A toy brand that sells online needs a small robot kitten for children from four years. The set holds the kitten, a remote, a bowl and six fish. A fish fed to the kitten adds one action to a row, and a press on the nose plays the row. The kitten drives, changes posture, lights its eyes and makes sounds. A child can also turn its head and lift a front paw by hand.

Most returns of such toys come from legs forced by children and from falls, some of them in the post. The brand won't pay for radio approval.

The maker is a plastic toy moulder with hand assembly. Its moulds open straight, with one slide at most.

| Need | Target or limit |
|---|---|
| Volume | 100,000 sets a year |
| Cost | 9 euros ex works, for a 40 euro set |
| Kitten standing, paws down | at most 210 high, 170 long, 110 mm wide |
| Kitten's mass | at most 300 g |
| Postures | stand, sit, rear, lie; changes between them unaided, on floor and short rug |
| One front paw lifted | still stands |
| Driving speed | at least 0.15 m/s |
| Supply | 3.7 V rechargeable, 2.5 W average, 0.45 h of play |
| Charging | within 90 minutes, by USB micro-B; plug grip up to 10.6 x 8.5 mm |
| Fish | six different actions, read either face up |
| Remote | at most 125 x 60 x 25 mm; two AAA cells, 10.5 x 44.5 mm |
| Remote's range | 4 m, from ahead or behind |
| Abuse | legs forced by hand; five falls from 850 mm |
| Standards | EN 71-1, ASTM F963, IEC 62115 |

---

## What the hips must do

Four postures can come from one movement: both hind legs swinging together against the body. I set the hip angles at -43° (sit), -10° (stand), 25° (rear) and 60° (lie), counted from the pose in which the model is drawn. Two wheels in the hind paws drive and steer.

| Choice | Taken | Rejected, and why |
|---|---|---|
| Hips | one motor, one cross shaft | a motor in each leg: a second gearbox and position sensor, and legs that can disagree |
| Forelegs | rods from the hip shaft | fixed forelegs leave the lying body 14° nose up, the rods about 4°; two more motors don't suit 9 euros |
| Front paws | rollers that also slide sideways | plain rollers scrub in turns |
| Fish | notches and switches | six radio tags and a reader cost more |
| Remote link | infrared | radio needs approval |

## Rising from a sit

Sitting, the kitten leans back an estimated 37° on thighs and tail. Its wheels then lie some 45 mm ahead of the hip (45.5 x sin 80°), with the weight behind them, so the legs alone can't lift it. A cam on the hip shaft therefore presses the tail down 66° as a prop, and a spring raises it again. The kitten rears on wheels and tail. On the way to lying it passes its balance and drops on its forepaws, and from there it stands up.

Rising takes an estimated 0.16 N m at the hips, and 0.19 on a rug. The reduction is 28 x 3.6 x 3.8 = 383.

- A 130-size motor stalls at 1.4 A x 2.7 mN m/A x 383 x 0.3 efficiency = 0.43 N m.
- The smaller N20 motor would stall at 0.55 x 2.9 x 383 x 0.3 = 0.18 N m, with nothing in hand.

The worm's lead is 4.8°, so it holds a posture without current while friction stays above about 0.08.

## Legs that a child forces

A locked worm and a forced leg would strip teeth. The output gear is therefore loose on its sleeve, and a spring presses it on six ridges. At the top of a ridge the spring gives 34 N: 34 x 5.2 mm x tan(48° + 8.5°) = 0.27 N m, and plate friction brings it to about 0.30. The gear's teeth then see 26 N, or about 30 MPa over the 3.8 mm still in mesh. If one leg takes all of it, the 4 mm steel hexagon presses its ABS hub with about 13 MPa if it bears over the full 8.5 mm, and with more at the tight end of the drafted bore.

The forelegs click on their rockers in four steps of 21°. A spring of 32 N at the ridge top gives 32 x 7.35 mm x tan 54° = 0.32 N m, about 0.36 with friction under the spring. The same clicks soften the drop from rearing: it brings an estimated 67 mJ, and two legs absorb 90 before they pass a ridge.

## Driving, and turning on the spot

Each thigh holds an N20 motor with a reduction of 17 x 19 / 9 = 35.9. At 250 rpm the 14 mm tyre runs at 0.18 m/s. Two wheels on the whole weight, at a friction of 1, grip with 1.23 N x 7 mm = 8.6 mN m each, below the 15 mN m stall. A free wheel thus slips before its motor stalls, and a resettable fuse covers a held one.

As the kitten stands, two plain front rollers would together resist turning with 1.04 N x 0.5 x 49.5 mm = 26 N mm, out of the 50 that the wheels give at their rated 5 mN m. So each front roller carries two rows of three barrels.

## Standing on three paws

With one forepaw up and the hips at 0, the edge of support crosses the middle about 28 mm ahead of the hip. The weight must stay behind it. Head and forelegs get 1.5 mm walls against 2 mm in the torso, the cell sits in the back of the head, and the tail is solid. But 1.2 N on the front rollers means 1.2 / 2.45 x 59 - 1 = 28 mm: the weight is on the edge. The hips therefore stand at -10° instead of 0. That sets the wheels 8 mm ahead (45.5 x sin 10°) and, as the rods draw the front rollers back by 1.5, the edge (8 - 1.5) / 2 = 3 mm. The raised paw, about 12 g moved some 20 mm forward, uses up 12 x 20 / 250 = 1 mm of it. With both paws down, the front rollers then carry 2.45 x (28 - 7) / 49.5 = 1.04 N.

## Telling six fish apart

Three switches give six patterns that stay distinct when turned over, but one of them presses nothing and looks like no fish. Four give nine usable ones. Ledges stop the tail at 1.3 mm of switch travel.

## Power, wires and remote

A 350 mAh cell holds 1.3 Wh, or 31 minutes at 2.5 W. Motor leads pass through each hip hub beside the shaft. Four pairs rise through the neck's 9 mm bore, in a grommet that takes their pull; ribs in the collar stop the neck at 40° each way to spare them. Forks in the torso hold the wheel leads off the rods. Receivers in both eyes and one at the back of the head cover both directions. Copper foil under the crown senses a stroke.

Cells, motors with their worms, speaker, switches, pins and screws are bought. The acetal worms are unscrewed from their moulds, which this maker can't do, so they come on their motors' shafts.

## Materials at 100,000 a year

This volume pays for a mould for every plastic piece. Straight opening asks for draft on long bosses and ribs, and for hollow bodies split in two.

| Pieces | Material | Process |
|---|---|---|
| Body, head, leg and remote shells, key panel, gearbox, collar, nose, mouth guide, roller caps, door, bowl, fish | ABS | injection moulding |
| Tail halves, ears | PVC | injection moulding |
| Second hip gear, leg idlers, crank, rockers, pivots, clutch disc, sleeve, rotor, neck post, barrels | acetal | injection moulding; the neck post takes the one slide |
| Worm gears, hip output gear, hind wheels, roller hubs | PA6 | injection moulding |
| Eye rings and lenses | PC | injection moulding |
| Tyres; key mat | TPE; silicone | injection; compression moulding |
| Cross shaft | free-cutting steel | sawn hexagon bar, turned ends |
| Clutch and click springs, push rods | stainless 304 | coiled, bent |
| Tail spring | stainless 301 | coiled |
| Encoder wiper, cell contacts | phosphor bronze | stamped |
| Five boards | FR4 | etched, reflowed |

All gear pairs run acetal on nylon, which wears less than like on like.

## Putting it together

Gearbox and legs are built first. The right torso half then takes its rod, the gearbox, tail, second rod and neck, and the left half closes over them with four screws. Leads go up the neck and are plugged in with the head open, the cell's last; loops in the leads allow 40 mm. Four screws open the head again to change the cell.

## Check against the brief

| Target | Verdict |
|---|---|
| Size | met: about 182 high, 150 long, 95 mm wide, of 210, 170 and 110 |
| Mass | met by estimate: 250 g of 300 |
| Postures | to be tested: rising needs 0.16 to 0.19 N m, above the drive's 0.15 rating though below the clutch's 0.30, so the motor's heating over repeated rises has to be measured |
| Three paws | to be tested: about 2 mm in hand at the edge with the hips at -10°, worst with the head turned toward the lifted paw; if it tips, the wheels must stand further ahead |
| Speed | to be tested: 0.18 m/s at 3.7 V, less on a low cell |
| Play | met with a new cell: 0.52 h against 0.45; a cell worn below 304 mAh misses it and must be changed |
| Charging | to be tested: 350 mAh at 0.33 A is 64 minutes, plus the taper; the opening clears the plug's grip by 0.2 mm a side |
| Fish | met: six codes, none equal to another turned over |
| Remote | met: 110 x 50 x 22.4 mm within 125 x 60 x 25, two AAA cells |
| Range, falls, standards | to be tested |
| Forced legs | to be tested; clutch and clicks give way, but at the ends of the swing fixed lugs take the force, and their strength has to be worked out |
| Volume | not shown: the processes suit it, but mould cavities and assembly hours have to be worked out |
| Cost | not costed: parts and labour have to be priced before release; served by one hip motor for legs and tail, brushed motors, wheels without encoders, and infrared |

Trade-offs I accept, and risks that stay open:

- A dry clutch, at friction 0.3, slips only near 0.42 N m, so its grease matters. The gear's teeth would then see 37 N; if the grease doesn't last, the ridges need flatter flanks.
- Turns are timed, so they vary with floor and charge.
- Rearing has an estimated 4 mm of lift in hand before it goes over backward. If a rug uses that up, the tail must reach further back.
- Nothing is sealed against water, yet a bowl of fish invites it, and a wet lithium cell can short and burn. Its protection board and tabs are therefore potted, and six 5 mm holes in the bowl's floor let water out. Water can still spoil the rest of the kitten. This is open: the brand has yet to say whether a warning will do, or the boards must be sealed too.

design.py (build123d, millimetres) builds the pieces and their assembly, and ends with product, the parts list, where each made piece names the folder of its shop programs. Its other words: bodies: what moves as one, the first standing still; joins: how the copies of a body hold; joints: a tree, each at 0 in the pose drawn; holds_by: the pair that keeps a setting, or hand, or load; stops: copies that meet at the end of a range; loops: pins that close a linkage; couples: gears, screws, belts and cables; followers: pushed along until they touch; rolls: how it runs on the floor; springs: their two ends; cables: drawn only; order: each copy with the way it comes from, and how far; show: about six seconds of the product at work; along: threaded on before the wire is fixed; beside: lies by the product; bends: pressed aside as the other moves; yearly: how many are made in a year; spec: the ratings, loads, sizes and flows of such a product; turn: leaves its place by turning; drives: what moves each axis; tools: tool points with their payload. Part 1 of 4:

FILE: design.py
"""Robot kitten with its remote, bowl and six fish.

Side frame (torso, legs, tail, gears): x forward, y up, z to the kitten's right.
Head frame: x to its left, y up along the neck, z forward."""
from bisect import bisect
from functools import cache
from itertools import accumulate
from math import acos, asin, atan2, ceil, copysign, cos, degrees, dist, exp, hypot, pi, radians, sin, tan

from build123d import *


# ---- Mouldings and screws
WALL, HEAD_WALL, FORE_WALL, HIND_WALL = 2, 1.5, 1.5, 1.7  # light in front, so that it stands on three paws
DRAFT, PIN_DRAFT, SHUT_OFF = 0.75, 0.6, 3  # bosses, ribs and pockets; core pins; where cavity and core meet
LEAN = 0.03  # slope of a skin where it leaves its parting
LIP, LIP_PLAY = 0.7, 0.1  # tongue and rebate along each seam
SMALL = dict(d=1.7, pilot=1.35, clear=2, well=3.6, tube=6, boss=4)  # legs, torso, small boards
LARGE = dict(d=2.3, pilot=1.85, clear=2.7, well=5, tube=7.6, boss=4.6)  # head, gearbox, remote
CAPTIVE = dict(d=2, clear=2.2, well=4.4, tube=7, boss=6.4)  # battery door
SCREW_L, SHORT_L, WELL_FLOOR = 8, 5, 1.4
BOARD, STAKE = 1.2, 0.7  # thickness of the boards, and height of a staked head

# ---- Skeleton, from the hip axis
HIP_HEIGHT = 52.5
SHOULDER, NECK, TAIL_PIVOT = (38.5, 6), (36, 33.5), (-16, 9)
NECK_TILT, HEAD_TURN, PAW_LIFT = 6, -38, 63
# Sitting, the kitten rocks back on its haunches and tail. From there it rears on hind wheels and tail; on the way to lying it passes its balance and drops on its forepaws.
# Its wheels stand still for as long as the tilt switch says that it is rocked back.
POSTURES = dict(sit=-43, stand=-10, rear=25, lie=60)  # hip angles, from the drawn pose; at -10 it stands on three paws
HIP_RANGE, SHOULDER_SWING, NECK_SWING, TAIL_SWING = (POSTURES["sit"], POSTURES["lie"]), 84, 40, 75

# ---- Torso: centre, half width, and radii at each 30 degrees from the top over the front
CHEST = ((36, 7.5), 29.5, (29, 26.5, 24, 24.5, 23.5, 23, 24, 27, 28, 27.5, 28, 29))
RUMP = ((2, 0.5), 26, (23.5, 23.5, 24, 25, 25, 24, 22, 21.5, 22.5, 24, 24.5, 24))
BULB = ((0, 1), (0.2, 0.994), (0.55, 0.88), (0.85, 0.58), (1, 0.25), (1, 0.02))  # height and size of the sections
WAIST = ((16.6, 3.3), 21.8, (6, 20.3), 14)  # bead in the crease between them: centre, half width, half axes, lean
SHOULDER_SEAT, HIP_SEAT, LEG_GAP = 25, 22, 0.4
TORSO_SCREWS = ((52.3, 17), (41, -11), (20.5, 19.6), (-17, -4.2))
COLLAR_H = 9
COLLAR_RIM = (20.3, 21.3, 23.7, 24.6, 22.4, 20.4, 20)  # radii at each 30 degrees from the front
COLLAR_TOP, COLLAR_HOLE, COLLAR_PEG, COLLAR_PEG_D = 12, 17.6, 14, 3
NECK_D, NECK_JOURNAL, NECK_BORE, NECK_MOUTH, NECK_SQUARE, NECK_FOOT = 19.5, 14, 9, 9.5, 13, 13
NECK_RING, SQUEEZE = (11.5, 1.5), 0.2  # bore and cord of the greased friction ring
HIP_LUG = ((9.1, 11.4), 0, 45)  # stop: radii, direction and arc
LUG_PLAY, OVERTRAVEL, NECK_STOP = 0.2, 5, 4  # the hip's stops lie beyond its driven range; the neck's are ribs in the collar
WIRE_FORKS = (((3, 14.2), 13.8), ((24.5, 15.8), 11.2))  # place and tip of the forks that hold each wheel's leads
FORK_WEB, FORK_WEB_D = (23.2, 17.6), 2  # ties the left chest fork to the screw's tube beside it

# ---- Shoulders: a crank at each end of the cross shaft swings a rocker by a rod
# Near the cranks' dead centre the forelegs stay upright, for standing and sitting; they reach forward 9 degrees for rearing and 29 for lying, so that a fully raised paw clears the cheek.
CRANK_R, CRANK_WAY, ROCKER_R, ROD_L = 6, 5, 10.5, 37
ROD_D, ROD_Z, ROD_BEND, ROD_ENDS, ROD_BOSS, ROD_PLAY = 1.8, 15.5, 1.8, (12.1, 20.5), 5, 0.2
ROD_RIB, ROD_GAP = 1.2, 0.5  # thickness of the ribs that keep the rods in their holes, and their gap to a rod
CREASE_RIB_L, BOX_RIB_L, BOX_RIB_AT = 16, 4.6, (30.5, 12.7)  # outside each rod, along the crease; inside the right rod, on the gearbox
ROCKER_D, ROCKER_FLANGE, ROCKER_Z = 17, 18.8, (21.3, 22.8, 25.2)  # journal; flange behind the wall; heights of both, up to the leg's face
# Each leg clicks on its rocker, so that a paw can be raised by hand; a click takes 0.36 N m.
# The drop from rearing brings 67 mJ, and the two legs take up 90 before they pass a ridge; short of that the springs bring them back.
CLICK_R, CLICK_LIFT, CLICK_STEP, CLICK_RIDGES = (6.4, 8.3), 0.9, 21, 3
CLICK_SPRING = dict(wire=1.2, outer=14, active_coils=2, free_length=13.6)  # 28 N
SHOULDER_KEY, KEY_DEEP, KEY_PLAY = ((3.8, 5.9), 60), 1.55, 1  # radii and arc of the two lugs that end the clicks, a degree beyond the last notch
PIVOT_D, PIVOT_END, PIVOT_HAT, PIVOT_BRIM, PIVOT_SQUARE = 8, 21.7, 11, (14.4, 15.6), 4

# ---- Legs: depth under the axis, back, front, height inward and outward of the parting, fullness of both halves
FORELEG = (
    (-13, -1.2, -0.2, 2.5, 0.4, 3, 2.2),
    (-13, -8, 6, 5, 4, 3, 2.2),
    (-7, -14.5, 13, 6, 10.5, 3, 2.2),
    (2, -13.5, 14.5, 7, 14.5, 3, 2.2),
    (12, -9, 13.5, 7.5, 15, 2.8, 2.2),
    (22, -4, 13, 7.5, 13, 2.5, 2.2),
    (31, 1.5, 15.5, 5.5, 9.5, 2.3, 2.2),
    (37, 5, 22, 6, 10, 2.3, 2.2),
    (42, 5.5, 30.5, 10.5, 13, 2.3, 2.3),
    (47, 6.5, 32.5, 11.5, 12, 2.6, 2.6),
    (50.5, 8, 30.5, 9.4, 8.2, 3.6, 3.6),
    (52, 8.5, 30.5, 9, 7.6, 4.5, 4.5),
    (57, 8.5, 30.5, 8.5, 7, 4.5, 4.5))
HIND_LEG = (
    (-14, 0.5, 1.5, 2.5, 0.4, 3, 2.3),
    (-14, -6, 7.5, 5, 3.5, 3, 2.3),
    (-8, -10.5, 13.5, 7, 11, 3, 2.3),
    (1, -14, 16, 9, 15.5, 3, 2.3),
    (11, -16.5, 14, 9.5, 14.5, 3, 2.3),
    (20, -17.5, 6.5, 7.5, 11.5, 3, 2.4),
    (27, -18, 1.5, 6.5, 9, 3.4, 2.6),
    (32, -16, 2, 7.5, 9.5, 3.4, 2.6),
    (37, -13.5, 9.5, 10, 13, 2.8, 2.5),
    (42, -12.5, 11, 10, 12.5, 2.6, 2.5),
    (45, -11, 8.5, 7.5, 9.2, 3.6, 3.6),
    (46.5, -10.6, 8.2, 7.2, 8.7, 4.5, 4.5),
    (53, -10.6, 8.2, 6.8, 8, 4.5, 4.5))
FORE_PARTING, HIND_PARTING = (29, 0.15), (27.5, 0.11)  # distance from the middle at the axis, and its gain a mm of depth
FORE_SOLE, HIND_SOLE = (4, 60, SHUT_OFF), (3, 30, DRAFT)  # how far each sole lies under its axle, its radius and its draft
FORE_SCREW, HIND_SCREW, THIGH_SCREW = (7.5, -26), (3.8, -36.7), (-13.6, -13)
ROLLER, ROLLER_Z, ROLLER_R, ROLLER_BORE = (19.5, -49.5), 35.5, 9, 4.3
BARREL_AT, BARREL_L, BARREL_ROW, BARREL_PIN, BARREL_STUB, BARRELS = 6.3, 6.4, 3.2, 1.3, 0.9, 3
ROLLER_HUB_R, ROLLER_CORE, ROLLER_CAP, ROLLER_PEG, ROLLER_PEG_AT = 8.65, 4, 1.4, 1.6, 5.8
AXLE, WHEEL_R, RIM_R, TYRE_Z, TYRE_KEYS = (-1.2, -45.5), 7, 5.4, (31.6, 39), 6
SHROUD, SHROUD_GAP = (5.5, 6.5), 0.25  # radii of the shroud under each wheel's teeth, and its gap to the tyre
HUB_D, HUB_END, HEX, SHAFT_END, WIRE_HOLE = 14, 17.5, 4, 26, (0, 4.7)

# ---- Tail: middle line from the pivot, and radius
TAIL = ((0, 0, 3), (-2.5, 5, 3.4), (-8.5, 9.3, 4.3), (-19, 6.5, 4), (-32, 6.3, 6.3), (-37.5, 16.5, 7), (-30.3, 27.3, 4.5), (-30.1, 27.7, 0.3))
TAIL_DRUM, TAIL_WIDE, TAIL_STUB, TAIL_BOSS, TAIL_SLOT, TAIL_DOWELS = 8, 3.8, 4, 8, (129, 201.5), ((0, 0), (-34, 14))
TAIL_GAP = {1: 2.2, -1: 0.3}  # beside the drum; its spring lies on the right
# As the hips swing back, a cam presses the tail down as a prop; a spring lifts it again. Rising on it takes 0.16 N m at the hips, and 0.19 on a rug.
TAIL_DOWN, FINGER_AT, FINGER_R, CAM_R, CAM_NOSE, CAM_ARC, CAM_TOP, DOG = 66, 7, 1.2, 14.1, 1.5, 42, 2.2, (4.9, 5.8)
TAIL_SPRING = dict(wire=0.35, radius=2.45, pitch=0.37, coils=4, leg=7.3, preload=75)  # 3 N mm with the tail up, twice its weight's moment
SPRING_PEG, FIXED_LEG_WAY = 1.6, 20

# ---- Wheel drive, 35.9 to 1
MODULE, SHIFT, BACKLASH = 0.5, 0.3, 0.1
WORM_GEAR_TEETH, LEG_PINION, IDLER_TEETH, WHEEL_TEETH = 17, 9, 20, 19
WORM_GEAR, MICRO_TILT, MICRO_Z, MICRO_REACH = (-5.2, -29.2), 25, 32.8, 5.5
MICRO = (12, 10, 15)  # N20 can
LEG_WORM_D, LEG_GEAR_Z, GEAR_FACE, IDLER_FACE = 4, 27.3, 2.4, 4
IDLER_ROOM = ((4, 5.8), 200, 90)  # radii, direction and arc over which the ankle's wall is eased for the idler's teeth
LEG_PIN, LEG_PIN_Z, GEAR_PIN_L, AXLE_L = 1.5, 25.6, 12, 16
PIN_SEAT, PIN_PLAY, KNURL = 0.02, 0.13, 0.07  # over the diameter: each pin is shut in at both ends, each worm sits on a knurl

# ---- Hip drive, 383 to 1
HIP_MODULE, HIP_PINION, OUTPUT_TEETH, SECOND_TEETH, FIRST_TEETH = 0.6, 10, 38, 36, 28
SECOND_WAY, FIRST_WAY, MOTOR_TILT, MOTOR_REACH = 25, -50, 5, 7.2
MOTOR = (20.1, 15.1, 25, 5)  # 130 can: diameter, flats, length, end cap
HIP_WORM_D, HIP_PIN, HIP_PIN_L, BOX_Z, BOX_HALF, BOX_WALL = 6, 2, 16, -2.5, 10.15, 1.4
OUTPUT_Z, SECOND_Z, CLUTCH_TOP, ROTOR_Z, CLIP_Z = (-5.3, -0.8), (-9.3, -6.3), 0.8, (12, 13.4), 14.6
SLEEVE_D, SLEEVE_END, SEAT_D, CUP_D, CLIP_GROOVE = 8.4, -8.6, 7, 11.8, 3.2
CLUTCH_Z, CLUTCH_R, CLUTCH_TEETH, CLUTCH_FLANK = -3.3, 6.4, 6, 42  # the flanks' angle is from the axis
SPRING = dict(wire=1.1, outer=9, active_coils=4, free_length=15.4)  # 27 N: the greased clutch slips at 0.3 N m
TAP_D, TAP_PITCH, TAP_DEPTH, TAP_DRILL, DRILL_DEPTH, SHAFT_CHAMFER, CLIP_T = 1.6, 0.35, 3.4, 1.25, 4.8, 0.2, 0.6
BOX_EARS = ((11, -13.5), (1.5, 16.7), (34.5, -6.2))
FIRST_DEEP, SECOND_DEEP = {-1: 2.1, 1: BOX_HALF}, {-1: 7.4, 1: BOX_HALF}  # the left half steps in for the waist and the crank
BOX_PEG_D, FRONT_PEG, WAIST_PEG = 3, (48, -2.2), (25, -7.5)
ROTOR_R, ENCODER_R, ENCODER_TAB, ENCODER_PEGS, ENCODER_HOLE, ENCODER_T = 12, 12.4, (20.4, 14), ((14.5, 3.4), (14.5, -3)), 1.8, 1
WIPER = dict(t=0.12, radius=0.3, foot=4.6, slit=0.3, toe=0.8, angles=(14, -40), wide=1, lanes=(6.7, 8.9), start=-7.1, holes=(1, 3.25), hole=1.2)

# ---- Head: depth, then radii about the head's axis at each 20 degrees from crown to chin
HEAD_AXIS, HEAD_FLOOR = (0, 38), 3
HEAD_SEAM = (43, 43.5, 42.5, 41.5, 39, 39.5, 43, 38.5, 36.5, 38)
FACE = (
    (0, *HEAD_SEAM),
    (4, *(r - 4 * LEAN for r in HEAD_SEAM)),
    (10, 42, 42.5, 41.5, 39.5, 38, 39, 42.5, 36, 35.5, 37),
    (17, 39.5, 39.5, 37, 30.5, 29.5, 36.5, 41, 33.5, 33, 35),
    (24, 34, 32, 25.5, 20, 21.5, 33, 38.5, 30, 30, 32),
    (30, 27, 23, 17.5, 14.5, 16.5, 28, 34.5, 26.5, 26.5, 28),
    (36, 13, 13, 12.5, 12.5, 14.5, 22.5, 26, 22, 21.5, 22.5),
    (42, 9.5, 9.5, 9.5, 10.5, 12.5, 17, 18, 15.5, 13, 12.5),
    (46, 7, 7, 7, 8, 9.5, 10.5, 10.5, 9, 7.5, 7),
    (48, *[3] * 10),
    (48, *[0.5] * 10))
SKULL = (
    (0, *HEAD_SEAM),
    (5, *(r - 5 * LEAN for r in HEAD_SEAM)),
    (14, 41, 41, 40, 39.5, 38, 38.5, 42, 37, 35.5, 37),
    (25, 35, 35, 34, 34, 33.5, 34, 37.5, 32.5, 31, 32),
    (33, 23, 23, 23, 23, 23, 23, 25, 22, 21, 21),
    (35, *[11] * 10),
    (35, *[0.5] * 10))
SWELLINGS = (  # x, y, half width, half height, rise
    (14, 33, 8, 4.5, 0.9),  # whisker pads
    (0, 20.5, 9, 2.6, 1.3),  # lower lip
    (0, 14, 10, 3.6, 1.2),  # chin
    (15, 18, 4.5, 6, -1.1))  # fold beside the chin
SMILE, SMILE_DEPTH, SMILE_WIDTH = (25.4, 11, 20.5, 0.016), 1.7, 1.7  # height, from and to x, upward curve
EYE, EYE_YAW, EYE_PITCH, EYE_R, EYE_DEEP, EYE_DOME = (22.3, 49.4, 20.4), 45, 17, 13.5, 0.9, 32
EYE_BLEND, EYE_FLARE, BROW, PUPIL_R, PUPIL_UP, LENS_SEAT = 8, 1.2, 0.8, 10.4, 1.4, 0.15
EYE_WINDOW, CUP_WALL = 11.6, 1.2  # each eye's seat is open to a cup that stands on the main board
NOSE, NOSE_RADII, NOSE_SEAT = (0, 39), (5, 5.7, 8.6, 10.1, 7.1, 6, 6.1), 36.8  # radii at each 30 degrees
NOSE_CROWN = ((NOSE_SEAT - 0.5, 1), (42, 0.99), (45, 0.98), (47.5, 0.97), (50, 0.72), (51, 0.28), (51, 0.02))
MOUTH, MOUTH_SIZE, MOUTH_FRONT, SLOT = (0, 26.3), (22, 6.8), 41.5, (18, 3)
SLOT_CORNER, FANG, FANG_AT, FANG_FOOT = 0.3, (0.9, 1.8), 9.9, 36
EAR = ((37.5, 45.5), (42.5, 53.5), (45.5, 62), (46.6, 72), (46, 85), (44.2, 94), (40.8, 96.6), (36.5, 94.6), (30, 89), (23, 83), (15, 76), (14, 68), (22, 54), (31, 45))
EAR_HOLLOW = ((35, 55), (38.5, 59), (41, 67), (41.6, 76), (41.3, 85), (40.3, 90), (37, 86.5), (31, 79.5), (25, 72.5), (22, 66), (27, 57))
EAR_MIDDLE, EAR_Z, EAR_WAY, EAR_FOOT = (34, 70), -1.5, 48, ((1.8, 43.9), 37.3)
EAR_TAB, EAR_HOOK, EAR_ROOT, EAR_RIBS = 27, ((36.4, 38.4), 36), 4, (7, 14.7)  # the tab's arc; radii and arc of its hook; its depth; angles of the ribs that hold it
HEAD_SCREWS = ((12, 73), (-12, 73), (28.5, 21), (-28.5, 21))
MAIN_Z, MAIN_SCREWS = 6.8, ((9, 65), (-9, 65), (26, 33.4), (-26, 33.4))
MAIN_OUTLINE = ((31.4, 24.2), (31.4, 48), (29.4, 55), (25, 62), (14, 69.8))
MUZZLE_Z, MUZZLE_SCREWS = 23, ((14.5, MOUTH[1]), (-14.5, MOUTH[1]), (0, 49.2))  # they hold the mouth guide as well
MUZZLE_OUTLINE = ((18, 18.5), (18, 32), (3, 52.4))
LANES, READER_H, NOTCH = (-5.4, -1.8, 1.8, 5.4), 3.8, (4.9, 2.1)  # detector switches with 1.5 of travel; diameter and depth of a notch that spares one
READER_ROOM, READER_TRAVEL = (14.8, 6), 1.3  # a fish's tail lands on a ledge at each end of the switches' room, before they bottom
NOSE_SWITCH_H, NOSE_STROKE, NOSE_PRELOAD, NOSE_TRAVEL = 5, 1.6, 0.35, 0.95  # the switch makes at 1.0; the nose is stopped 0.3 later, and 0.3 before the switch would bottom
NOSE_FLANGE, NOSE_FRAME, FRAME_WALL, FRAME_TOP = 1.2, (8, 45.3), 1.6, 32  # the frame on the mouth guide that stops it
POWER_Z, POWER_SCREWS, POWER_OUTLINE = -26.2, ((13, 47), (-13, 47)), ((5, 40.5), (8, 38), (16.5, 38), (16.5, 55), (6.5, 63.6))
SWITCH_AT, USB_AT, LAMP_AT, SWITCH_TRAVEL = (0, 52.4), (0, 45), (8.4, 45), 2
RECEIVER_AT, RECEIVER_HOLE = (0, 60), 6.6  # the infrared receiver that looks backward
CELL, CELL_AT, TAPE, POCKET_WALL = (7, 32, 20), (-22.6, 42, -8), 0.6, 1.2  # 702030 pouch with its protection board, in a pocket of the skull
USB_PLUG = (10.6, 8.5)  # the largest grip of a USB micro-B plug
SPEAKER_AT, SPEAKER_Z, SPEAKER_D, SPEAKER_TAGS = (0, 24.5), -19.5, 28, 9
PLUG_ROW = 27.5
PLUGS = dict(**{name: (7 * k - 10.5, PLUG_ROW) for k, name in enumerate(("right", "left", "hip", "encoder", "speaker", "muzzle"))}, power=(0, 59), foil=(0, 66.4))  # behind the main board
CELL_PLUG = (-11, 42.2)  # on the power board
PADS = dict(muzzle=(11, 20.6), power=(9.5, 53), encoder=(18, 0), remote=(31, 0), lamp=(0, 16.4))  # where wires are soldered on
WIRE, POLES = 0.8, 2  # wire's diameter, and pitch of the two pins or pads of a pair
SUPPLY_WIRE, SUPPLY_POLES = 1.2, 2.5  # the same for the supply: 24 AWG on JST XH plugs
# The rear shell's leads lie in loops, so that they can be plugged in with the head 40 mm open
SUPPLY_LOOP = ((9.5, 48, -18), (9.5, 38, -15), (9, 32, -13), (8.5, 30.5, -9), (7.5, 33, -5), (3, 46, -7.5))
SPEAKER_LOOP = ((0.5, 31, -12.5), (3, 24, -11.5), (9, 13, -14.5), (12, 8.5, -9), (14, 11.5, -5))
FOIL_LOOP = ((0, 73, -12), (-1, 64, -19), (-2, 55.5, -19.5), (-3, 53.5, -15), (-2, 57.5, -9.5), (0.5, 64, -7))

# ---- Remote, about its seam; the bay takes two AAA cells (IEC LR03, 10.5 x 44.5)
REMOTE, REMOTE_LOW, REMOTE_HIGH, REMOTE_WALL = (55, 24.5), 13, 9, 1.8
REMOTE_TOP = ((0, 1), (3, 0.996), (7, 0.955), (9.2, 0.83), (10, 0.6))
REMOTE_BOTTOM = ((0, 1), (4, 0.995), (9, 0.96), (13, 0.86), (15, 0.65))
PANEL, PANEL_Z = (40.5, 18), (6.6, 8)
KEY_PAW, KEY_PAD, KEY_DANCE, KEY_TOES = 19.3, -5.5, (0, -10.3), ((-8.7, 2.8, 42), (0, 6.3, 0), (8.7, 2.8, -42))
TOE, DANCE, PAD = (2.9, 4), (5.3, 4.2), ((0, 5.6), (-3.4, 3.6), (-8.4, -1), (-6, -5), (0, -3.6), (6, -5), (8.4, -1), (3.4, 3.6))
REMOTE_BOARD, REMOTE_BOARD_Z, MAT, MAT_T, KEY_TOP = (40, 19.1), 3, (38.4, 16.6), 1.2, 9.4
MAT_WEB, PILL = (1, 0.35), (3.5, 0.4)  # width and thickness of the skin round each key, and its carbon pill
KEY_SPOTS = (KEY_DANCE, *[(paw + x, y) for paw in (-KEY_PAW, KEY_PAW) for x, y, *_ in ((0, KEY_PAD), *KEY_TOES)])
REMOTE_SCREWS, BOARD_POSTS = ((44.5, 0), (-44.5, 0)), ((12, 10.6), (-12, 10.6), (12, -10.6), (-12, -10.6), (35.5, 0), (-35.5, 0))
BAY, BAY_ROOF, BAY_WALL, CELL_Y, CELL_Z, AAA_L = (50, 22), -0.5, 1.5, 5.4, -6.35, 44.3
DOOR_T, DOOR_BOSS, DOOR_SCREWS, POST_HOLE = 1.5, 3, ((30.5, 0), (-30.5, 0)), 1.8
DOOR_FLOAT, INSERT, RETAINER = 3.6, (3, 3), (4, 0.3)  # room in which a door screw backs out with its washer; M2 insert; that washer
CONTACT = dict(t=0.3, radius=0.6, legs=(11.5, 6.2, 2.6), angles=(-105, 50), wide=4.6, hole=1.8, hole_at=3.6)
LAMP_Y, LAMP_PITCH = 20.4, 2.5

# ---- Bowl and fish
BOWL_R, BOWL_TOP, BOWL_H, BOWL_RIM, BOWL_FLOOR, BOWL_WALL = 38, 35, 23, 5.4, 3, 1.6
BOWL_HOLES = (20, 5, 6)  # distance from the middle, diameter and number of the holes that let water out
FISH_BODY = ((12, 0), (13, -3.4), (22, -5.6), (33, -9.6), (44, -8.6), (53, -3.6), (55.5, 0), (53, 3.6), (44, 8.6), (33, 9.6), (22, 5.6), (13, 3.4))
FISH_CROWN, FISH_T, FISH_TAIL, FISH_LABEL, FISH_EYE = ((0, 1), (1.4, 0.99), (3.2, 0.86), (4.1, 0.5), (4.1, 0.03)), 2.4, 17.4, (34.5, 6.5, 4.2), (46, -2.4)
FISH_CODES = dict(Blue=(1, 1, 1, 1), White=(1, 1, 0, 1), Black=(0, 1, 1, 1), Brown=(1, 1, 0, 0), Orange=(1, 0, 1, 0), Green=(1, 0, 0, 1))  # 1 presses a switch; none is another upside down
FISH_POSES = dict(  # in the bowl, from the bottom of the heap: tail x, y, z, heading, rise, roll, and what it lies on
    White=(-1, 1, 3.03, 125, 35.1, 0, ("Bowl",)),
    Green=(11, -3, 4.64, 85, 31.5, -13.7, ("Bowl",)),
    Black=(9, 1, 10.87, 189, 16.6, -0.3, ("Bowl", "Green fish")),
    Orange=(3, -19, 12.86, 99, 14.2, 5.7, ("Green fish", "Black fish", "White fish")),
    Brown=(-3, -24, 14.71, 64, 12.9, 15.7, ("Green fish", "Orange fish")),
    Blue=(22, -10, 19.35, 181, 7.5, -21.6, ("Brown fish", "Black fish")))
BOWL_AT, REMOTE_AT, REMOTE_TURN = (126, 19), (-20, 195), 52

LOW, HIGH = (Align.CENTER, Align.CENTER, Align.MIN), (Align.CENTER, Align.CENTER, Align.MAX)
CUT = Mode.SUBTRACT


def polar(r, angle, about=(0, 0)):
    return about[0] + r * cos(radians(angle)), about[1] + r * sin(radians(angle))


def bearing(a, b):
    return degrees(atan2(b[1] - a[1], b[0] - a[0]))


def apart(module, pinion, wheel):
    """Centre distance of a shifted pinion and its wheel."""
    return module * ((pinion + wheel) / 2 + SHIFT)


def rocker_way(hip):
    """Direction of the rockers' arms at this angle of the hips."""
    crank = polar(CRANK_R, CRANK_WAY - hip)
    span = dist(crank, SHOULDER)
    return bearing(SHOULDER, crank) % 360 - degrees(acos((span**2 + ROCKER_R**2 - ROD_L**2) / (2 * span * ROCKER_R)))


def parting_z(parting, at):
    return parting[0] - parting[1] * at[1]


def parting_plane(parting):
    return Plane((0, 0, parting[0]), (1, 0, 0), (0, parting[1], 1))


SECOND = polar(apart(HIP_MODULE, HIP_PINION, OUTPUT_TEETH), SECOND_WAY)
FIRST = polar(apart(MODULE, HIP_PINION, SECOND_TEETH), FIRST_WAY, SECOND)
HIP_WORM = polar((MODULE * FIRST_TEETH + HIP_WORM_D) / 2, 90 - MOTOR_TILT, FIRST)
LEG_WORM = polar((MODULE * WORM_GEAR_TEETH + LEG_WORM_D) / 2, 180 - MICRO_TILT, WORM_GEAR)
TO_IDLER, TO_WHEEL, TO_AXLE = apart(MODULE, LEG_PINION, IDLER_TEETH), MODULE * (IDLER_TEETH + WHEEL_TEETH) / 2, dist(WORM_GEAR, AXLE)
IDLER = polar(TO_IDLER, bearing(WORM_GEAR, AXLE) - degrees(acos((TO_IDLER**2 + TO_AXLE**2 - TO_WHEEL**2) / (2 * TO_IDLER * TO_AXLE))), WORM_GEAR)
TO_TAIL = hypot(*TAIL_PIVOT)
FINGER_WAY = bearing(TAIL_PIVOT, (0, 0)) + degrees(acos((TO_TAIL**2 + FINGER_AT**2 - (CAM_R + FINGER_R) ** 2) / (2 * TO_TAIL * FINGER_AT))) - TAIL_DOWN
FINGER = polar(FINGER_AT, FINGER_WAY, TAIL_PIVOT)
CAM_WAY = bearing((0, 0), FINGER) + degrees(asin((FINGER_R + 0.05) / hypot(*FINGER))) + CAM_ARC / 2
SPRING_SEAT = TAIL_SPRING["radius"] + (TAIL_SPRING["wire"] + SPRING_PEG) / 2  # how far a peg lies beside its leg's line through the pivot
MOVING_LEG_WAY = FINGER_WAY + degrees(asin(SPRING_SEAT / FINGER_AT))
FIXED_PEG = polar(FINGER_AT, FIXED_LEG_WAY + MOVING_LEG_WAY - FINGER_WAY, TAIL_PIVOT)
ROCKER_WAY = rocker_way(0)
CRANK, ROCKER = polar(CRANK_R, CRANK_WAY), polar(ROCKER_R, ROCKER_WAY, SHOULDER)
HIP_SWEEP = (-HIP_RANGE[1] - OVERTRAVEL, -HIP_RANGE[0] + OVERTRAVEL)
GUIDE_FOOT, GUIDE_LUG, NOSE_STOP = MUZZLE_Z + BOARD, MUZZLE_Z + 3, NOSE_SEAT - NOSE_FLANGE - NOSE_TRAVEL
NECK_TOP = HEAD_FLOOR + HEAD_WALL + 1.7
BOX_RIGHT = BOX_Z + BOX_HALF + BOX_WALL
BOX_PEGS = {-1: (FIRST, FRONT_PEG), 1: (WAIST_PEG, FRONT_PEG)}
NECK_PLANE = Plane((*NECK, 0), (*polar(1, -NECK_TILT), 0), (*polar(1, 90 - NECK_TILT), 0))
EYE_AXIS = Vector(cos(radians(EYE_PITCH)) * sin(radians(EYE_YAW)), sin(radians(EYE_PITCH)), cos(radians(EYE_PITCH)) * cos(radians(EYE_YAW)))


def eye_plane(side):
    axis = Vector(side * EYE_AXIS.X, EYE_AXIS.Y, EYE_AXIS.Z)
    return Plane((side * EYE[0], *EYE[1:]), Vector(0, 1, 0).cross(axis), axis)


# ---------------------------------------------------------------- Skins: sections faired through rows, then lofted

def faired(rows, count):
    """Rows at even steps on the smooth curve from the first to the last, drawn toward the others (a cubic B-spline)."""
    spans = len(rows) - 3
    knots = [0, 0, 0, *range(spans + 1), spans, spans, spans]

    def row_at(t):
        k = min(int(t), spans - 1)
        near = list(rows[k:k + 4])
        for level in (1, 2, 3):
            for j in range(3, level - 1, -1):
                share = (t - knots[k + j]) / (knots[k + j + 4 - level] - knots[k + j])
                near[j] = [a + (b - a) * share for a, b in zip(near[j - 1], near[j])]
        return near[3]

    fine = [row_at(spans * i / 400) for i in range(401)]
    run = [0, *accumulate(hypot(b[0] - a[0], max(abs(v - u) for u, v in zip(a[1:], b[1:]))) for a, b in zip(fine, fine[1:]))]
    steps = [run[-1] * i / (count - 1) for i in range(count)]
    spots = [(min(bisect(run, s), 400), s) for s in steps]
    return [row_at(spans * (k - (run[k] - s) / (run[k] - run[k - 1])) / 400) for k, s in spots]


def looped(values, count):
    """The same for values that close in a ring."""
    out = []
    for i in range(count):
        k, t = divmod(i * len(values) / count, 1)
        weights = (1 - t) ** 3, 3 * t**3 - 6 * t * t + 4, -3 * t**3 + 3 * t * t + 3 * t + 1, t**3
        out.append(sum(w * values[(int(k) + j - 1) % len(values)] for j, w in enumerate(weights)) / 6)
    return out


def both_sides(radii):
    return [*radii, *radii[-2:0:-1]]


def outline(radii, centre, count=36):
    """Points of a closed outline, clockwise from the top, by its radii at even angles."""
    return [polar(r, 90 - 360 * i / count, centre) for i, r in enumerate(looped(radii, count))]


def rounded_off(corners, count=56):
    """Points of the smooth outline inside these corners, clockwise."""
    return list(zip(*(looped(values, count) for values in zip(*corners[::-1]))))


def stack(points, centre, profile, count=14):
    """Sections of one outline, at the heights and sizes of a profile."""
    reach = max(dist(p, centre) for p in points)
    rows = faired([(z, size * reach) for z, size in profile], count)
    return [[Vector(centre[0] + (x - centre[0]) * r / reach, centre[1] + (y - centre[1]) * r / reach, z) for x, y in points] for z, r in rows]


def skirted(grid, depth=2):
    """Further sections beyond the first, so that the parting and its lip cut the skin cleanly."""
    count = ceil(depth / (grid[1][0].Z - grid[0][0].Z))
    return [[a - (b - a) * k for a, b in zip(*grid[:2])] for k in range(count, 0, -1)] + grid


def normals(grid, closed=True):
    rows, points = len(grid), len(grid[0])
    beside = (lambda j: j % points) if closed else (lambda j: min(max(j, 0), points - 1))
    return [[(grid[min(i + 1, rows - 1)][j] - grid[max(i - 1, 0)][j]).cross(grid[i][beside(j + 1)] - grid[i][beside(j - 1)]).normalized() for j in range(points)] for i in range(rows)]


def sunk(grid, depth, closed=True):
    """The sections of a skin, moved inward by depth."""
    return [[p - n * depth for p, n in zip(*row)] for row in zip(grid, normals(grid, closed))] if depth else grid


def levelled(points, axis):
    mean = sum(p.dot(axis) for p in points) / len(points)
    return [p + axis * (mean - p.dot(axis)) for p in points]


def dome(grid):
    """The solid through closed sections that rise along z."""
    up = Vector(0, 0, 1)
    grid = [levelled(grid[0], up), *grid[1:-1], levelled(grid[-1], up)]
    return Solid.make_loft([Wire([Edge.make_spline(ring, periodic=True, parameters=list(range(len(ring) + 1)))]) for ring in grid])


def vault(grid):
    """The solid through arches that stand in a row."""
    flat = lambda arch: levelled(arch, (arch[-1] - arch[0]).cross(arch[len(arch) // 2] - arch[0]).normalized())
    grid = [flat(grid[0]), *grid[1:-1], flat(grid[-1])]
    return Solid.make_loft([Wire([Edge.make_spline(arch, parameters=list(range(len(arch)))), Edge.make_line(arch[-1], arch[0])]) for arch in grid])


def arch(half, high, fullness, below, count=16):
    """Points (across, height) of a half section that starts below its parting; fullness 2 is an ellipse, 4 nearly square."""
    points = []
    for i in range(count + 1):
        c, s = -cos(pi * i / count), abs(sin(pi * i / count))
        r = (abs(c) ** fullness + s**fullness) ** (-1 / fullness)
        rise = (high + below) * r * s
        points.append((r * c * half * (1 - min(LEAN / half, 0.02) * (rise - below)), rise - below))
    return points


def seam(body, plane, way):
    """The body's outline at the parting as a prism of the lip's height, which starts just on the other side."""
    face = max(body.intersect(Face.make_rect(400, 400, plane)).faces(), key=lambda f: f.area)
    return Solid.extrude(face.moved(Pos(0, 0, -0.3 * way)), (0, 0, (0.3 + abs(way)) * copysign(1, way)))


def half_shell(body, wall, plane, tongue, fittings, side=1):
    """One side of a hollow body, with a tongue or a rebate round its rim and its fittings standing inside."""
    with BuildPart() as shell:
        add(body(0))
        split(bisect_by=plane, keep=Keep.TOP if side > 0 else Keep.BOTTOM)
        if tongue:
            add(seam(body((wall + LIP_PLAY) / 2), plane, -side * LIP))
        else:
            add(seam(body((wall - LIP_PLAY) / 2), plane, side * (LIP + LIP_PLAY)).cut(seam(body(wall + 0.3), plane, side * (LIP + 1))), mode=CUT)
        add(body(wall).cut(*fittings.solids()), mode=CUT)
    return shell.part


# ---------------------------------------------------------------- Features, added to the piece that is being built

def post(at, foot, tip, d, mode=Mode.ADD, draft=DRAFT):
    """A round boss or hole along z, d across at its tip and wider toward its foot."""
    wide = d / 2 + abs(foot - tip) * tan(radians(draft))
    with Locations((*at, min(foot, tip))):
        Cone(*((wide, d / 2) if foot < tip else (d / 2, wide)), abs(foot - tip), align=LOW, mode=mode)


def pin(at, start, end, d, mode=Mode.ADD):
    """A short peg, seat or pin hole, without draft."""
    with Locations((*at, min(start, end))):
        Cylinder(d / 2, abs(end - start), align=LOW, mode=mode)


def peg(at, foot, tip, d):
    """A locating peg with a lead-in."""
    lead = copysign(0.3, tip - foot)
    pin(at, foot, tip - lead, d)
    with Locations(Plane((*at, tip - lead), z_dir=(0, 0, lead))):
        Cone(d / 2, d / 2 - 0.2, abs(lead), align=LOW)


def staked_peg(at, face, way, d, sheet, staked):
    """A peg through a cap, strip or board, as moulded or with its end melted to a head."""
    pin(at, face, face + way * (sheet + STAKE * (1 if staked else 2.25)), d)
    if staked:
        pin(at, face + way * sheet, face + way * (sheet + STAKE), 1.5 * d)


def sector(inner, outer, way, arc, at=(0, 0)):
    with BuildLine() as rim:
        arcs = [ThreePointArc(*(polar(r, way + share * arc / 2, at) for share in (-1, 0, 1))) for r in (inner, outer)]
        for u in (0, 1):
            Line(arcs[0] @ u, arcs[1] @ u)
    make_face(rim.edges())


def lug(at, size, start, end, swing=(0, 0), mode=Mode.ADD):
    """A sector of a ring or, with a swing, the slot in which it moves."""
    (inner, outer), way, arc = size
    play = LUG_PLAY * (mode == CUT)
    with BuildSketch(Plane.XY.offset(start), mode=Mode.PRIVATE) as section:
        sector(inner - play, outer + play, way + sum(swing) / 2, arc + swing[1] - swing[0], at)
    extrude(section.sketch, end - start, dir=(0, 0, 1), mode=mode)


def ridges(radii, ways, z, high, foot, land, mode=Mode.ADD):
    """Radial ridges on a face, or their grooves; foot and land are half widths."""
    with BuildPart() as ridge:
        with BuildSketch(Plane.YZ.offset(radii[0])):
            Polygon((-foot, 0), (foot, 0), (land, high), (-land, high), align=None)
        extrude(amount=radii[1] - radii[0])
    add([Location((0, 0, z), (0, 0, way)) * ridge.part for way in ways], mode=mode)


def rod_hole(at, mouth, end):
    """Takes one end of a push rod; its countersink clears the rod's bend."""
    r = (ROD_D + ROD_PLAY) / 2
    pin(at, mouth, end, 2 * r, CUT)
    with Locations(Plane((*at, mouth), z_dir=(0, 0, end - mouth))):
        Cone(r + 0.6, r, 0.6, align=LOW, mode=CUT)


def taper(shape, at, foot, tip, angle=0, mode=Mode.ADD, draft=DRAFT):
    """A drafted prism along z; shape(grown) draws its section."""
    ends = []
    for z, grown in ((foot, 2 * abs(foot - tip) * tan(radians(draft))), (tip, 0)):
        with BuildSketch(mode=Mode.PRIVATE) as section:
            shape(grown)
        ends.append(Location((*at, z), (0, 0, angle)) * section.face())
    loft(ends, ruled=True, mode=mode)


def smooth_face(points):
    """The face inside a closed spline through clockwise points."""
    make_face(Edge.make_spline([Vector(p) for p in points[::-1]], periodic=True, parameters=list(range(len(points) + 1))))


def rib(at, size, foot, tip, angle=0, mode=Mode.ADD, draft=DRAFT):
    taper(lambda grown: Rectangle(size[0] + grown, size[1] + grown), at, foot, tip, angle, mode, draft)


def slot(at, size, foot, tip, angle=0, mode=Mode.ADD):
    taper(lambda grown: SlotOverall(size[0] + grown, size[1] + grown), at, foot, tip, angle, mode)


def relief(at, size, angle=0):
    """Takes a tongue away where something lies across the seam."""
    rib(at, size, -LIP - 1, 0, angle, CUT)


def bore(at, mouth, end, d):
    """A cored hole, d across at its mouth."""
    narrow = d / 2 - abs(mouth - end) * tan(radians(PIN_DRAFT))
    with Locations((*at, min(mouth, end))):
        Cone(*((d / 2, narrow) if mouth < end else (narrow, d / 2)), abs(mouth - end), align=LOW, mode=CUT)


def screw_boss(at, foot, top, screw):
    """A boss with the pilot hole for a tapping screw."""
    post(at, foot, top, screw["boss"])
    bore(at, top, top + copysign(min(abs(foot - top), SCREW_L), foot - top), screw["pilot"])


def screw_well(at, mouth, floor, screw):
    """The sunk seat of a screw's head, and its hole through the floor."""
    way = copysign(1, mouth - floor)
    post(at, mouth, floor + way * WELL_FLOOR, screw["well"], CUT)
    pin(at, floor - way * 2, floor + way * 2, screw["clear"], CUT)


def hexagon(across):
    RegularPolygon(across / 2, 6, major_radius=False)


def hex_hole(start, end, draft=0):
    """A push fit on the cross shaft; with draft it is wider at its start."""
    taper(lambda grown: hexagon(HEX + 0.06 + grown), (0, 0), start, end, mode=CUT, draft=draft)


def teeth(module, count, start, end, shift=0):
    """Involute teeth of 20 degrees; one is centred on +x."""
    pitch, pressure = module * count / 2, radians(20)
    base, root, tip = pitch * cos(pressure), pitch + module * (shift - 1.25), pitch + module * (0.8 + shift if shift else 1)
    involute = lambda r: tan(acos(base / r)) - acos(base / r)
    half = lambda r: degrees((module * (pi / 2 + 2 * shift * tan(pressure)) - BACKLASH / 2) / (2 * pitch) + involute(pitch) - involute(max(r, base)))
    low = base if base > root + 0.05 else root
    with BuildSketch(Plane.XY.offset(start), mode=Mode.PRIVATE) as wheel:
        with BuildLine():
            for k in range(count):
                middle, step = 360 * k / count, 360 / count
                for way in (-1, 1):
                    ThreePointArc(*(polar(r, middle + way * half(r)) for r in (low, (low + tip) / 2, tip)))
                    if low > root:
                        Line(polar(root, middle + way * half(low)), polar(low, middle + way * half(low)))
                Line(polar(tip, middle - half(tip)), polar(tip, middle + half(tip)))
                Line(polar(root, middle + half(low)), polar(root, middle + step - half(low)))
        make_face()
    extrude(wheel.sketch, end - start)


def in_mesh(at, count, mate, mate_count, mate_turn):
    """The turn at which a gear's teeth fall between those of its mate."""
    way = bearing(mate, at)
    return way + 180 - (180 - (way - mate_turn) * mate_count) / count


def bent_strip(legs, angles, radius, t):
    """Side view of a strip that starts along +x with its underside on y = 0; a positive angle folds up."""
    at, way, edges = Vector(0, t / 2), 0, []
    for length, angle in zip(legs, (*angles, 0)):
        edges.append(Edge.make_line(at, at := at + Vector(polar(length, way))))
        if angle:
            side, r = copysign(90, angle), radius + t / 2
            centre = polar(r, way + side, (at.X, at.Y))
            edges.append(Edge.make_three_point_arc(at, polar(r, way - side + angle / 2, centre), at := Vector(polar(r, way - side + angle, centre))))
            way += angle
    sides = [[[e @ u + (e % u).rotate(Axis.Z, 90) * (s * t / 2) for u in (0, 0.5, 1)] for e in edges] for s in (-1, 1)]
    rim = [Edge.make_three_point_arc(*p) if k % 2 else Edge.make_line(p[0], p[2]) for side in sides for k, p in enumerate(side)]
    return Face(Wire(rim + [Edge.make_line(sides[0][0][0], sides[1][0][0]), Edge.make_line(sides[0][-1][2], sides[1][-1][2])]))


def mirrored(part):
    with BuildPart() as other:
        add(part.mirror(Plane.XY))
    return other.part


# ---------------------------------------------------------------- Torso, collar, neck and tail

@cache
def torso_body(depth):
    """The right half of chest and rump, sunk by depth, with flats for the legs and the collar."""
    bulbs = []
    for (centre, wide, radii), seat in ((CHEST, SHOULDER_SEAT), (RUMP, HIP_SEAT)):
        grid = skirted(stack(outline(radii, centre), centre, [(z * wide, size) for z, size in BULB], 16))
        bulbs.append(dome(sunk(grid, depth)).split(Plane.XY.offset(seat - depth), Keep.BOTTOM))
    if not depth:
        centre, wide, axes, lean = WAIST
        rim = [polar(hypot(*p), bearing((0, 0), p) + lean, centre) for p in oval(axes, 24)]
        bulbs.append(dome(skirted(stack(rim, centre, [(z * wide, size) for z, size in BULB], 16))))
    deck = NECK_PLANE.offset(-COLLAR_H - depth)
    return bulbs[0].split(Plane(deck.origin, deck.x_dir, deck.z_dir + Vector(0, 0, tan(radians(DRAFT)))), Keep.BOTTOM).fuse(*bulbs[1:])


def gear_rooms(side):
    """Centre, diameter and depth of each gear's room in one half of the gearbox."""
    wheels = (((0, 0), HIP_MODULE, OUTPUT_TEETH, SECOND_DEEP[side]), (SECOND, MODULE, SECOND_TEETH, SECOND_DEEP[side]), (FIRST, MODULE, FIRST_TEETH, FIRST_DEEP[side]))
    return [(at, module * (count + 2) + 0.8, deep) for at, module, count, deep in wheels] + [(FIRST, 7.8, BOX_HALF)] * (side < 0)


def torso_shell(left):
    """Drawn on the right side; the left shell is its mirror image and takes the screws' heads."""
    side = -1 if left else 1
    box_face = lambda deep: deep + BOX_WALL + side * BOX_Z
    with BuildPart() as fittings:
        for at in TORSO_SCREWS:
            post(at, SHOULDER_SEAT, 0, SMALL["tube"]) if left else screw_boss(at, SHOULDER_SEAT, 0, SMALL)
        for at in BOX_PEGS[side]:  # sockets for the gearbox
            post(at, SHOULDER_SEAT, box_face(BOX_HALF), BOX_PEG_D + 2.4)
            bore(at, box_face(BOX_HALF), SHOULDER_SEAT, BOX_PEG_D + 0.12)
        post((0, 0), HIP_SEAT, HUB_END + 0.5, HUB_D + 3.3)
        post(TAIL_PIVOT, HIP_SEAT, TAIL_WIDE + TAIL_GAP[side], TAIL_BOSS)
        bore(TAIL_PIVOT, TAIL_WIDE, HIP_SEAT, TAIL_STUB + 0.2)
        rib(polar(NECK_FOOT - 1.5, -90 - NECK_TILT, NECK), (NECK_JOURNAL + 2 * WALL, 3), SHOULDER_SEAT, 0, -NECK_TILT)  # pad for the neck's bearing
        rib(WAIST[0], (ROD_RIB, CREASE_RIB_L), SHOULDER_SEAT, ROD_Z + ROD_D / 2 + ROD_GAP, WAIST[3])  # keeps the rod in its crank
        for at, tip in WIRE_FORKS:
            rib(at, (2, WIRE + 2.2), SHOULDER_SEAT, tip)
            rib(at, (3.4, WIRE), tip - 1, tip + 2.2, mode=CUT)
        if left:
            post(FORK_WEB, SHOULDER_SEAT, WIRE_FORKS[1][1], FORK_WEB_D)
        else:  # the fixed leg of the tail's spring lies on this peg
            post(FIXED_PEG, HIP_SEAT, TAIL_WIDE + 1.4, SPRING_PEG - 0.02)
    with BuildPart() as shell:
        add(half_shell(torso_body, WALL, Plane.XY, left, fittings.part))
        relief(polar(COLLAR_H + WALL / 2, -90 - NECK_TILT, NECK), (2 * COLLAR_PEG + COLLAR_PEG_D + 1, WALL + 2), -NECK_TILT)
        lug((0, 0), HIP_LUG, HUB_END + 1, HIP_SEAT + 1, HIP_SWEEP, CUT)
        with BuildPart(mode=CUT):
            post((0, 0), HIP_SEAT + 1, HUB_END, HUB_D + 0.2)
            pin(SHOULDER, SHOULDER_SEAT - WALL - 1, SHOULDER_SEAT + 1, ROCKER_D + 0.25)
            pin(SHOULDER, ROCKER_Z[0] - 1, SHOULDER_SEAT - WALL - 0.02, ROCKER_FLANGE + 0.5)
            neck_seat()
            tail_slot(side)
            rib((WAIST[0][0] - 1, ROCKER[1] / 2), (5, 5.6), ROD_Z - 3, ROD_Z + ROD_D / 2 + ROD_GAP)  # the crease is eased where the rod passes
            for at, d, deep in gear_rooms(side)[1:]:  # the waist is eased round the gearbox
                post(at, -2, box_face(deep), d + 0.5 + 2 * BOX_WALL)
        for at in TORSO_SCREWS * left:
            screw_well(at, SHOULDER_SEAT + 1, 0, SMALL)
    return shell.part


def neck_seat():
    """The bores of the neck post and of the collar's pegs."""
    with Locations(NECK_PLANE):
        Cylinder(NECK_JOURNAL / 2 + 0.1, NECK_FOOT + 1, align=HIGH)
        with Locations((COLLAR_PEG, 0), (-COLLAR_PEG, 0)):
            Cylinder(COLLAR_PEG_D / 2 + 0.1, COLLAR_H + WALL + 0.5, align=HIGH)


def tail_slot(side):
    """The opening that the tail's root sweeps."""
    def sweep(grown):
        Circle(TAIL_DRUM / 2 + 0.4 + grown / 2)
        reach, half = 16, 3.66 + grown / 2
        top, bottom = TAIL_SLOT
        Polygon(polar(half, top - 90), polar(reach, top, polar(half, top - 90)), polar(1.3 * reach, (top + bottom) / 2), polar(reach, bottom, polar(half, bottom + 90)), polar(half, bottom + 90), align=None)
    taper(sweep, TAIL_PIVOT, -2, TAIL_WIDE + 0.3, draft=SHUT_OFF)
    pin(TAIL_PIVOT, 0, TAIL_WIDE + TAIL_GAP[side], 2 * TAIL_SPRING["radius"] + TAIL_SPRING["wire"] + 0.4)
    pin(TAIL_PIVOT, 0, TAIL_WIDE + TAIL_GAP[side] + 2.3, TAIL_STUB + 0.25)


def make_right_torso_shell():
    return torso_shell(False)


def make_left_torso_shell():
    return mirrored(torso_shell(True))

@cache
def collar_body(depth):
    top = [COLLAR_TOP] * len(COLLAR_RIM)
    rows = [(z, *(t + (r - t) * share for r, t in zip(COLLAR_RIM, top))) for z, share in ((-COLLAR_H, 1), (-6, 0.84), (-2.5, 0.45), (0, 0))]
    grid = skirted([[Vector(y, -x, z) for x, y in outline(both_sides(radii), (0, 0))] for z, *radii in faired(rows, 8)], 3)
    grid.append([a + (a - b) for a, b in zip(grid[-1], grid[-2])])
    return dome(sunk(grid, depth)).split(Plane.XY.offset(-depth), Keep.BOTTOM)


def make_collar():
    with BuildPart() as collar:
        add(collar_body(0))
        split(bisect_by=Plane.XY.offset(-COLLAR_H))
        add(collar_body(WALL), mode=CUT)
        with BuildPart():
            for x in (-COLLAR_PEG, COLLAR_PEG):  # pegs between the torso shells
                post((x, 0), 0, -COLLAR_H - WALL, COLLAR_PEG_D - 0.1)
                rib((x, 0), (1.2, 8), 0, 0.2 - COLLAR_H)
            for side in (-1, 1):  # the neck's stops
                rib((0, side * (NECK_JOURNAL / 2 + 3.25)), (NECK_STOP, 6), 0, -WALL - NECK_STOP)
            add(collar_body(WALL / 2), mode=Mode.INTERSECT)
        pin((0, 0), 1, -WALL - 0.3, COLLAR_HOLE, CUT)
    return collar.part


def make_neck_post():
    hollow, mouth, journal, guide, neck = NECK_BORE / 2, NECK_MOUTH / 2, NECK_JOURNAL / 2, COLLAR_HOLE / 2 - 0.15, NECK_D / 2
    foot, groove, top = -NECK_FOOT - 0.2, (-NECK_FOOT - COLLAR_H) / 2, HEAD_FLOOR + HEAD_WALL
    root = journal + 0.1 - (1 - SQUEEZE) * NECK_RING[1]
    with BuildPart() as neck_post:
        with BuildSketch(Plane.XZ):
            Polygon((hollow, foot - 1.5), (guide - 0.2, foot - 1.4), (guide - 0.2, foot), (journal, foot - 0.03), (journal, groove - 1), (root, groove - 0.97),
                    (root, groove + 0.97), (journal, groove + 1), (journal, -WALL), (guide, -WALL + 0.05), (guide, 0), (neck, 0.02), (neck, HEAD_FLOOR - 0.1),
                    (mouth, HEAD_FLOOR), (mouth, top), (neck, top + 0.1), (neck, NECK_TOP - 0.1), (mouth, NECK_TOP), align=None)
        revolve(axis=Axis.Z)
        with BuildSketch(Plane.XY.offset(HEAD_FLOOR - 0.5)):  # keyed in the head by a square that stands on its corner
            Rectangle(NECK_SQUARE, NECK_SQUARE, rotation=45)
            Circle(mouth, mode=CUT)
        extrude(amount=HEAD_WALL + 1)
        with BuildSketch(Plane.XY.offset(-WALL - NECK_STOP)):  # two stop lugs: a ring, less what the collar's ribs sweep
            Circle(guide - 0.1)
            Circle(journal - 1, mode=CUT)
            apex = (0, -(NECK_STOP / 2 + 0.05) / sin(radians(NECK_SWING)))
            with PolarLocations(0, 2):
                Polygon(apex, polar(NECK_D, 90 - NECK_SWING, apex), polar(NECK_D, 90 + NECK_SWING, apex), align=None, mode=CUT)
        extrude(amount=NECK_STOP + 0.2)
        with Locations((0, 0, foot + 1)), PolarLocations(journal + 1.05, 2, 90):  # those ribs pass the foot here
            Box(2, NECK_STOP + 0.5, 4, align=HIGH, mode=CUT)
    return neck_post.part


def tail_half(pegs):
    rows, sections = faired(TAIL, 60), []
    for k, (x, y, r) in enumerate(rows):
        way = bearing(rows[max(k - 1, 0)], rows[min(k + 1, len(rows) - 1)])
        sections.append(Wire.make_circle(r, Plane((x, y, 0), (0, 0, -1), (*polar(1, way), 0))))
    with BuildPart() as half:
        add(Solid.make_loft(sections))
        split(bisect_by=Plane.XY)
        post((0, 0), 0, TAIL_WIDE, TAIL_DRUM - 0.1)  # drum, stub and dowels
        peg((0, 0), TAIL_WIDE, TAIL_WIDE + TAIL_GAP[-1 if pegs else 1] + 2, TAIL_STUB)
        if not pegs:  # the finger that the cam presses
            with BuildSketch(Plane.XY.rotated((0, 0, FINGER_WAY))):
                with Locations((FINGER_AT, 0)):
                    Circle(FINGER_R)
                Polygon((0, -FINGER_R), (FINGER_AT, -FINGER_R), polar(FINGER_R, 68, (FINGER_AT, 0)), (0.5, TAIL_DRUM / 2 - 0.3), align=None)
            extrude(amount=TAIL_WIDE - 0.2, taper=DRAFT)
            pin(polar(FINGER_AT, FINGER_WAY), TAIL_WIDE - 0.3, TAIL_WIDE + 1, SPRING_PEG)  # takes the spring's moving leg
        for at in TAIL_DOWELS:
            peg(at, 0, -2.2, 2) if pegs else pin(at, 0, 2.6, 2.2, CUT)
    return half.part


def make_right_tail_half():
    return tail_half(False)


def make_left_tail_half():
    return mirrored(tail_half(True))


SPRING_TURN = 360 * TAIL_SPRING["coils"] + (MOVING_LEG_WAY - FIXED_LEG_WAY - 180) % 360
SPRING_FOOT = TAIL_WIDE + 0.05 + TAIL_SPRING["wire"] / 2
SPRING_LEGS = [(Vector(*polar(TAIL_SPRING["radius"], way + 90 * hand), z), Vector(polar(1, way)))  # where each leaves the coil, and its direction
               for way, hand, z in ((MOVING_LEG_WAY, -1, SPRING_FOOT), (FIXED_LEG_WAY, 1, SPRING_FOOT + TAIL_SPRING["pitch"] * SPRING_TURN / 360))]


def make_tail_spring():
    r, wire = TAIL_SPRING["radius"], TAIL_SPRING["wire"]
    with BuildPart() as spring:
        for d, mode in ((2 * r + wire + 0.02, Mode.ADD), (2 * r - wire - 0.02, CUT)):
            pin((0, 0), SPRING_FOOT - wire / 2 - 0.01, SPRING_LEGS[1][0].Z + wire / 2 + 0.01, d, mode)
        for root, along in SPRING_LEGS:
            with Locations(Plane(root, z_dir=along)):
                Cylinder(wire / 2, TAIL_SPRING["leg"], align=LOW)
    return spring.part


# ---------------------------------------------------------------- Legs

def slimmed(rows, depth):
    """A leg's rows, moved inward by depth: further where the outline slopes, and down at the top."""
    out = [(rows[0][0] + depth, *rows[0][1:])]
    for k, row in enumerate(rows[1:], 1):
        above, under = rows[k - 1], rows[min(k + 1, len(rows) - 1)]
        shrink = [depth * (hypot(1, (under[i] - above[i]) / (under[0] - above[0])) if k > 1 else 0.45) for i in range(5)]
        out.append((row[0] + depth * (k == 1), row[1] + shrink[1], row[2] - shrink[2], row[3] - shrink[3], row[4] - shrink[4], *row[5:]))
    return out


@cache
def leg_body(rows, parting, seat, side, depth):
    """The outer (side 1) or inner half of a right leg, sunk by depth; the inner one is flat against the torso."""
    below, grid = 1.6 if depth else 0.4, []
    for down, back, front, *half in faired(slimmed(rows, depth), 60):
        points = arch((front - back) / 2, half[side > 0], half[2 + (side > 0)], below)
        grid.append([Vector((back + front) / 2 + across, -down, parting_z(parting, (0, -down)) + side * z) for across, z in points])
    return vault(grid) if side > 0 else vault(grid).split(Plane.XY.offset(seat + LEG_GAP + depth))


def fore_body(side):
    return lambda depth: leg_body(FORELEG, FORE_PARTING, SHOULDER_SEAT, side, depth)


def hind_body(side):
    return lambda depth: leg_body(HIND_LEG, HIND_PARTING, HIP_SEAT, side, depth)


def sole(axle, arc, middle, side):
    """Trims the paw to a rocker."""
    drop, radius, draft = arc

    def under(grown):
        half, level = 14 + grown, grown / 2 - drop
        ends = [(x, level + radius - (radius**2 - half**2) ** 0.5) for x in (-half, half)]
        with BuildLine() as rim:
            ThreePointArc(ends[0], (0, level), ends[1])
            Polyline(ends[1], (half, -12), (-half, -12), ends[0])
        make_face(rim.edges())
    taper(under, axle, middle + side * 16, middle - side * 4, mode=CUT, draft=draft)


ROLLER_HALF = ROLLER_CORE + ROLLER_CAP + 0.2
FORE_AXIS_Z, HIND_AXIS_Z = FORE_PARTING[0], HIND_PARTING[0]


def roller_pocket(side, mode=CUT):
    post(ROLLER, ROLLER_Z - side * 3, ROLLER_Z + side * (ROLLER_HALF + 0.6), 2 * ROLLER_R + 0.4, mode, SHUT_OFF)


def clicks(way, count, more, mode):
    """The rocker's ridges, or for each of them a row of notches in the leg; their flanks are at 45 degrees."""
    ways = [way + 360 * k / CLICK_RIDGES - CLICK_STEP * step for k in range(CLICK_RIDGES) for step in range(count)]
    ridges((CLICK_R[0] - 1.5 * more, CLICK_R[1] + 1.5 * more), ways, ROCKER_Z[2], CLICK_LIFT + more, CLICK_LIFT + 0.2, 0.2 - more, mode)


@cache
def make_right_foreleg_outer():
    with BuildPart() as fittings:
        post((0, 0), 46, FORE_AXIS_Z, SMALL["tube"])
        screw_boss(FORE_SCREW, 46, parting_z(FORE_PARTING, FORE_SCREW), SMALL)
        post(ROLLER, 50, ROLLER_Z, SMALL["tube"])
    with BuildPart() as shell:
        add(half_shell(fore_body(1), FORE_WALL, parting_plane(FORE_PARTING), False, fittings.part))
        sole(ROLLER, FORE_SOLE, ROLLER_Z, 1)
        roller_pocket(1)
        pin(ROLLER, ROLLER_Z + ROLLER_HALF, ROLLER_Z + ROLLER_HALF + 1, 5.4)
        post(ROLLER, ROLLER_Z + ROLLER_HALF, ROLLER_Z - ROLLER_HALF, ROLLER_BORE - 0.45)  # the roller's axle
        bore(ROLLER, ROLLER_Z - ROLLER_HALF, ROLLER_Z - ROLLER_HALF + SCREW_L, SMALL["pilot"])
        screw_well((0, 0), 47, FORE_AXIS_Z, SMALL)
    return shell.part


@cache
def make_right_foreleg_inner():
    face, screw_z = SHOULDER_SEAT + LEG_GAP, parting_z(FORE_PARTING, FORE_SCREW)
    with BuildPart() as fittings:
        post((0, 0), face, FORE_AXIS_Z, PIVOT_D)
        post((0, 0), face, face + FORE_WALL + 0.4, ROCKER_D + 1)  # pad behind the notches
        post(FORE_SCREW, face - 2, screw_z, SMALL["tube"])
        post(ROLLER, face - 2, ROLLER_Z, SMALL["tube"])
    with BuildPart() as shell:
        add(half_shell(fore_body(-1), FORE_WALL, parting_plane(FORE_PARTING), True, fittings.part, -1))
        sole(ROLLER, FORE_SOLE, ROLLER_Z, -1)
        roller_pocket(-1)
        pin(ROLLER, ROLLER_Z - ROLLER_HALF, ROLLER_Z - ROLLER_HALF - 1, 5.4)
        pin((0, 0), face, ROCKER_Z[2], ROCKER_D + 0.8)  # thrust face with its notches, hub and lugs
        clicks(ROCKER_WAY, SHOULDER_SWING // CLICK_STEP + 1, 0.1, CUT)
        post((0, 0), face, PIVOT_END, PIVOT_D - 0.1)
        for way in (90, 270):
            lug((0, 0), (SHOULDER_KEY[0], ROCKER_WAY + way - SHOULDER_SWING / 2, SHOULDER_KEY[1]), ROCKER_Z[2] - KEY_DEEP + 0.15, face)
        rib((0, 0), (PIVOT_SQUARE + 0.1, PIVOT_SQUARE + 0.1), SHOULDER_SEAT - WALL - 2, FORE_AXIS_Z - WELL_FLOOR, mode=CUT)
        pin((0, 0), face, FORE_AXIS_Z + 1, SMALL["clear"], CUT)
        screw_well(FORE_SCREW, face - 3, screw_z, SMALL)
        screw_well(ROLLER, face - 3, ROLLER_Z - ROLLER_HALF, SMALL)
    return shell.part


def make_left_foreleg_outer():
    return mirrored(make_right_foreleg_outer())


def make_left_foreleg_inner():
    return mirrored(make_right_foreleg_inner())
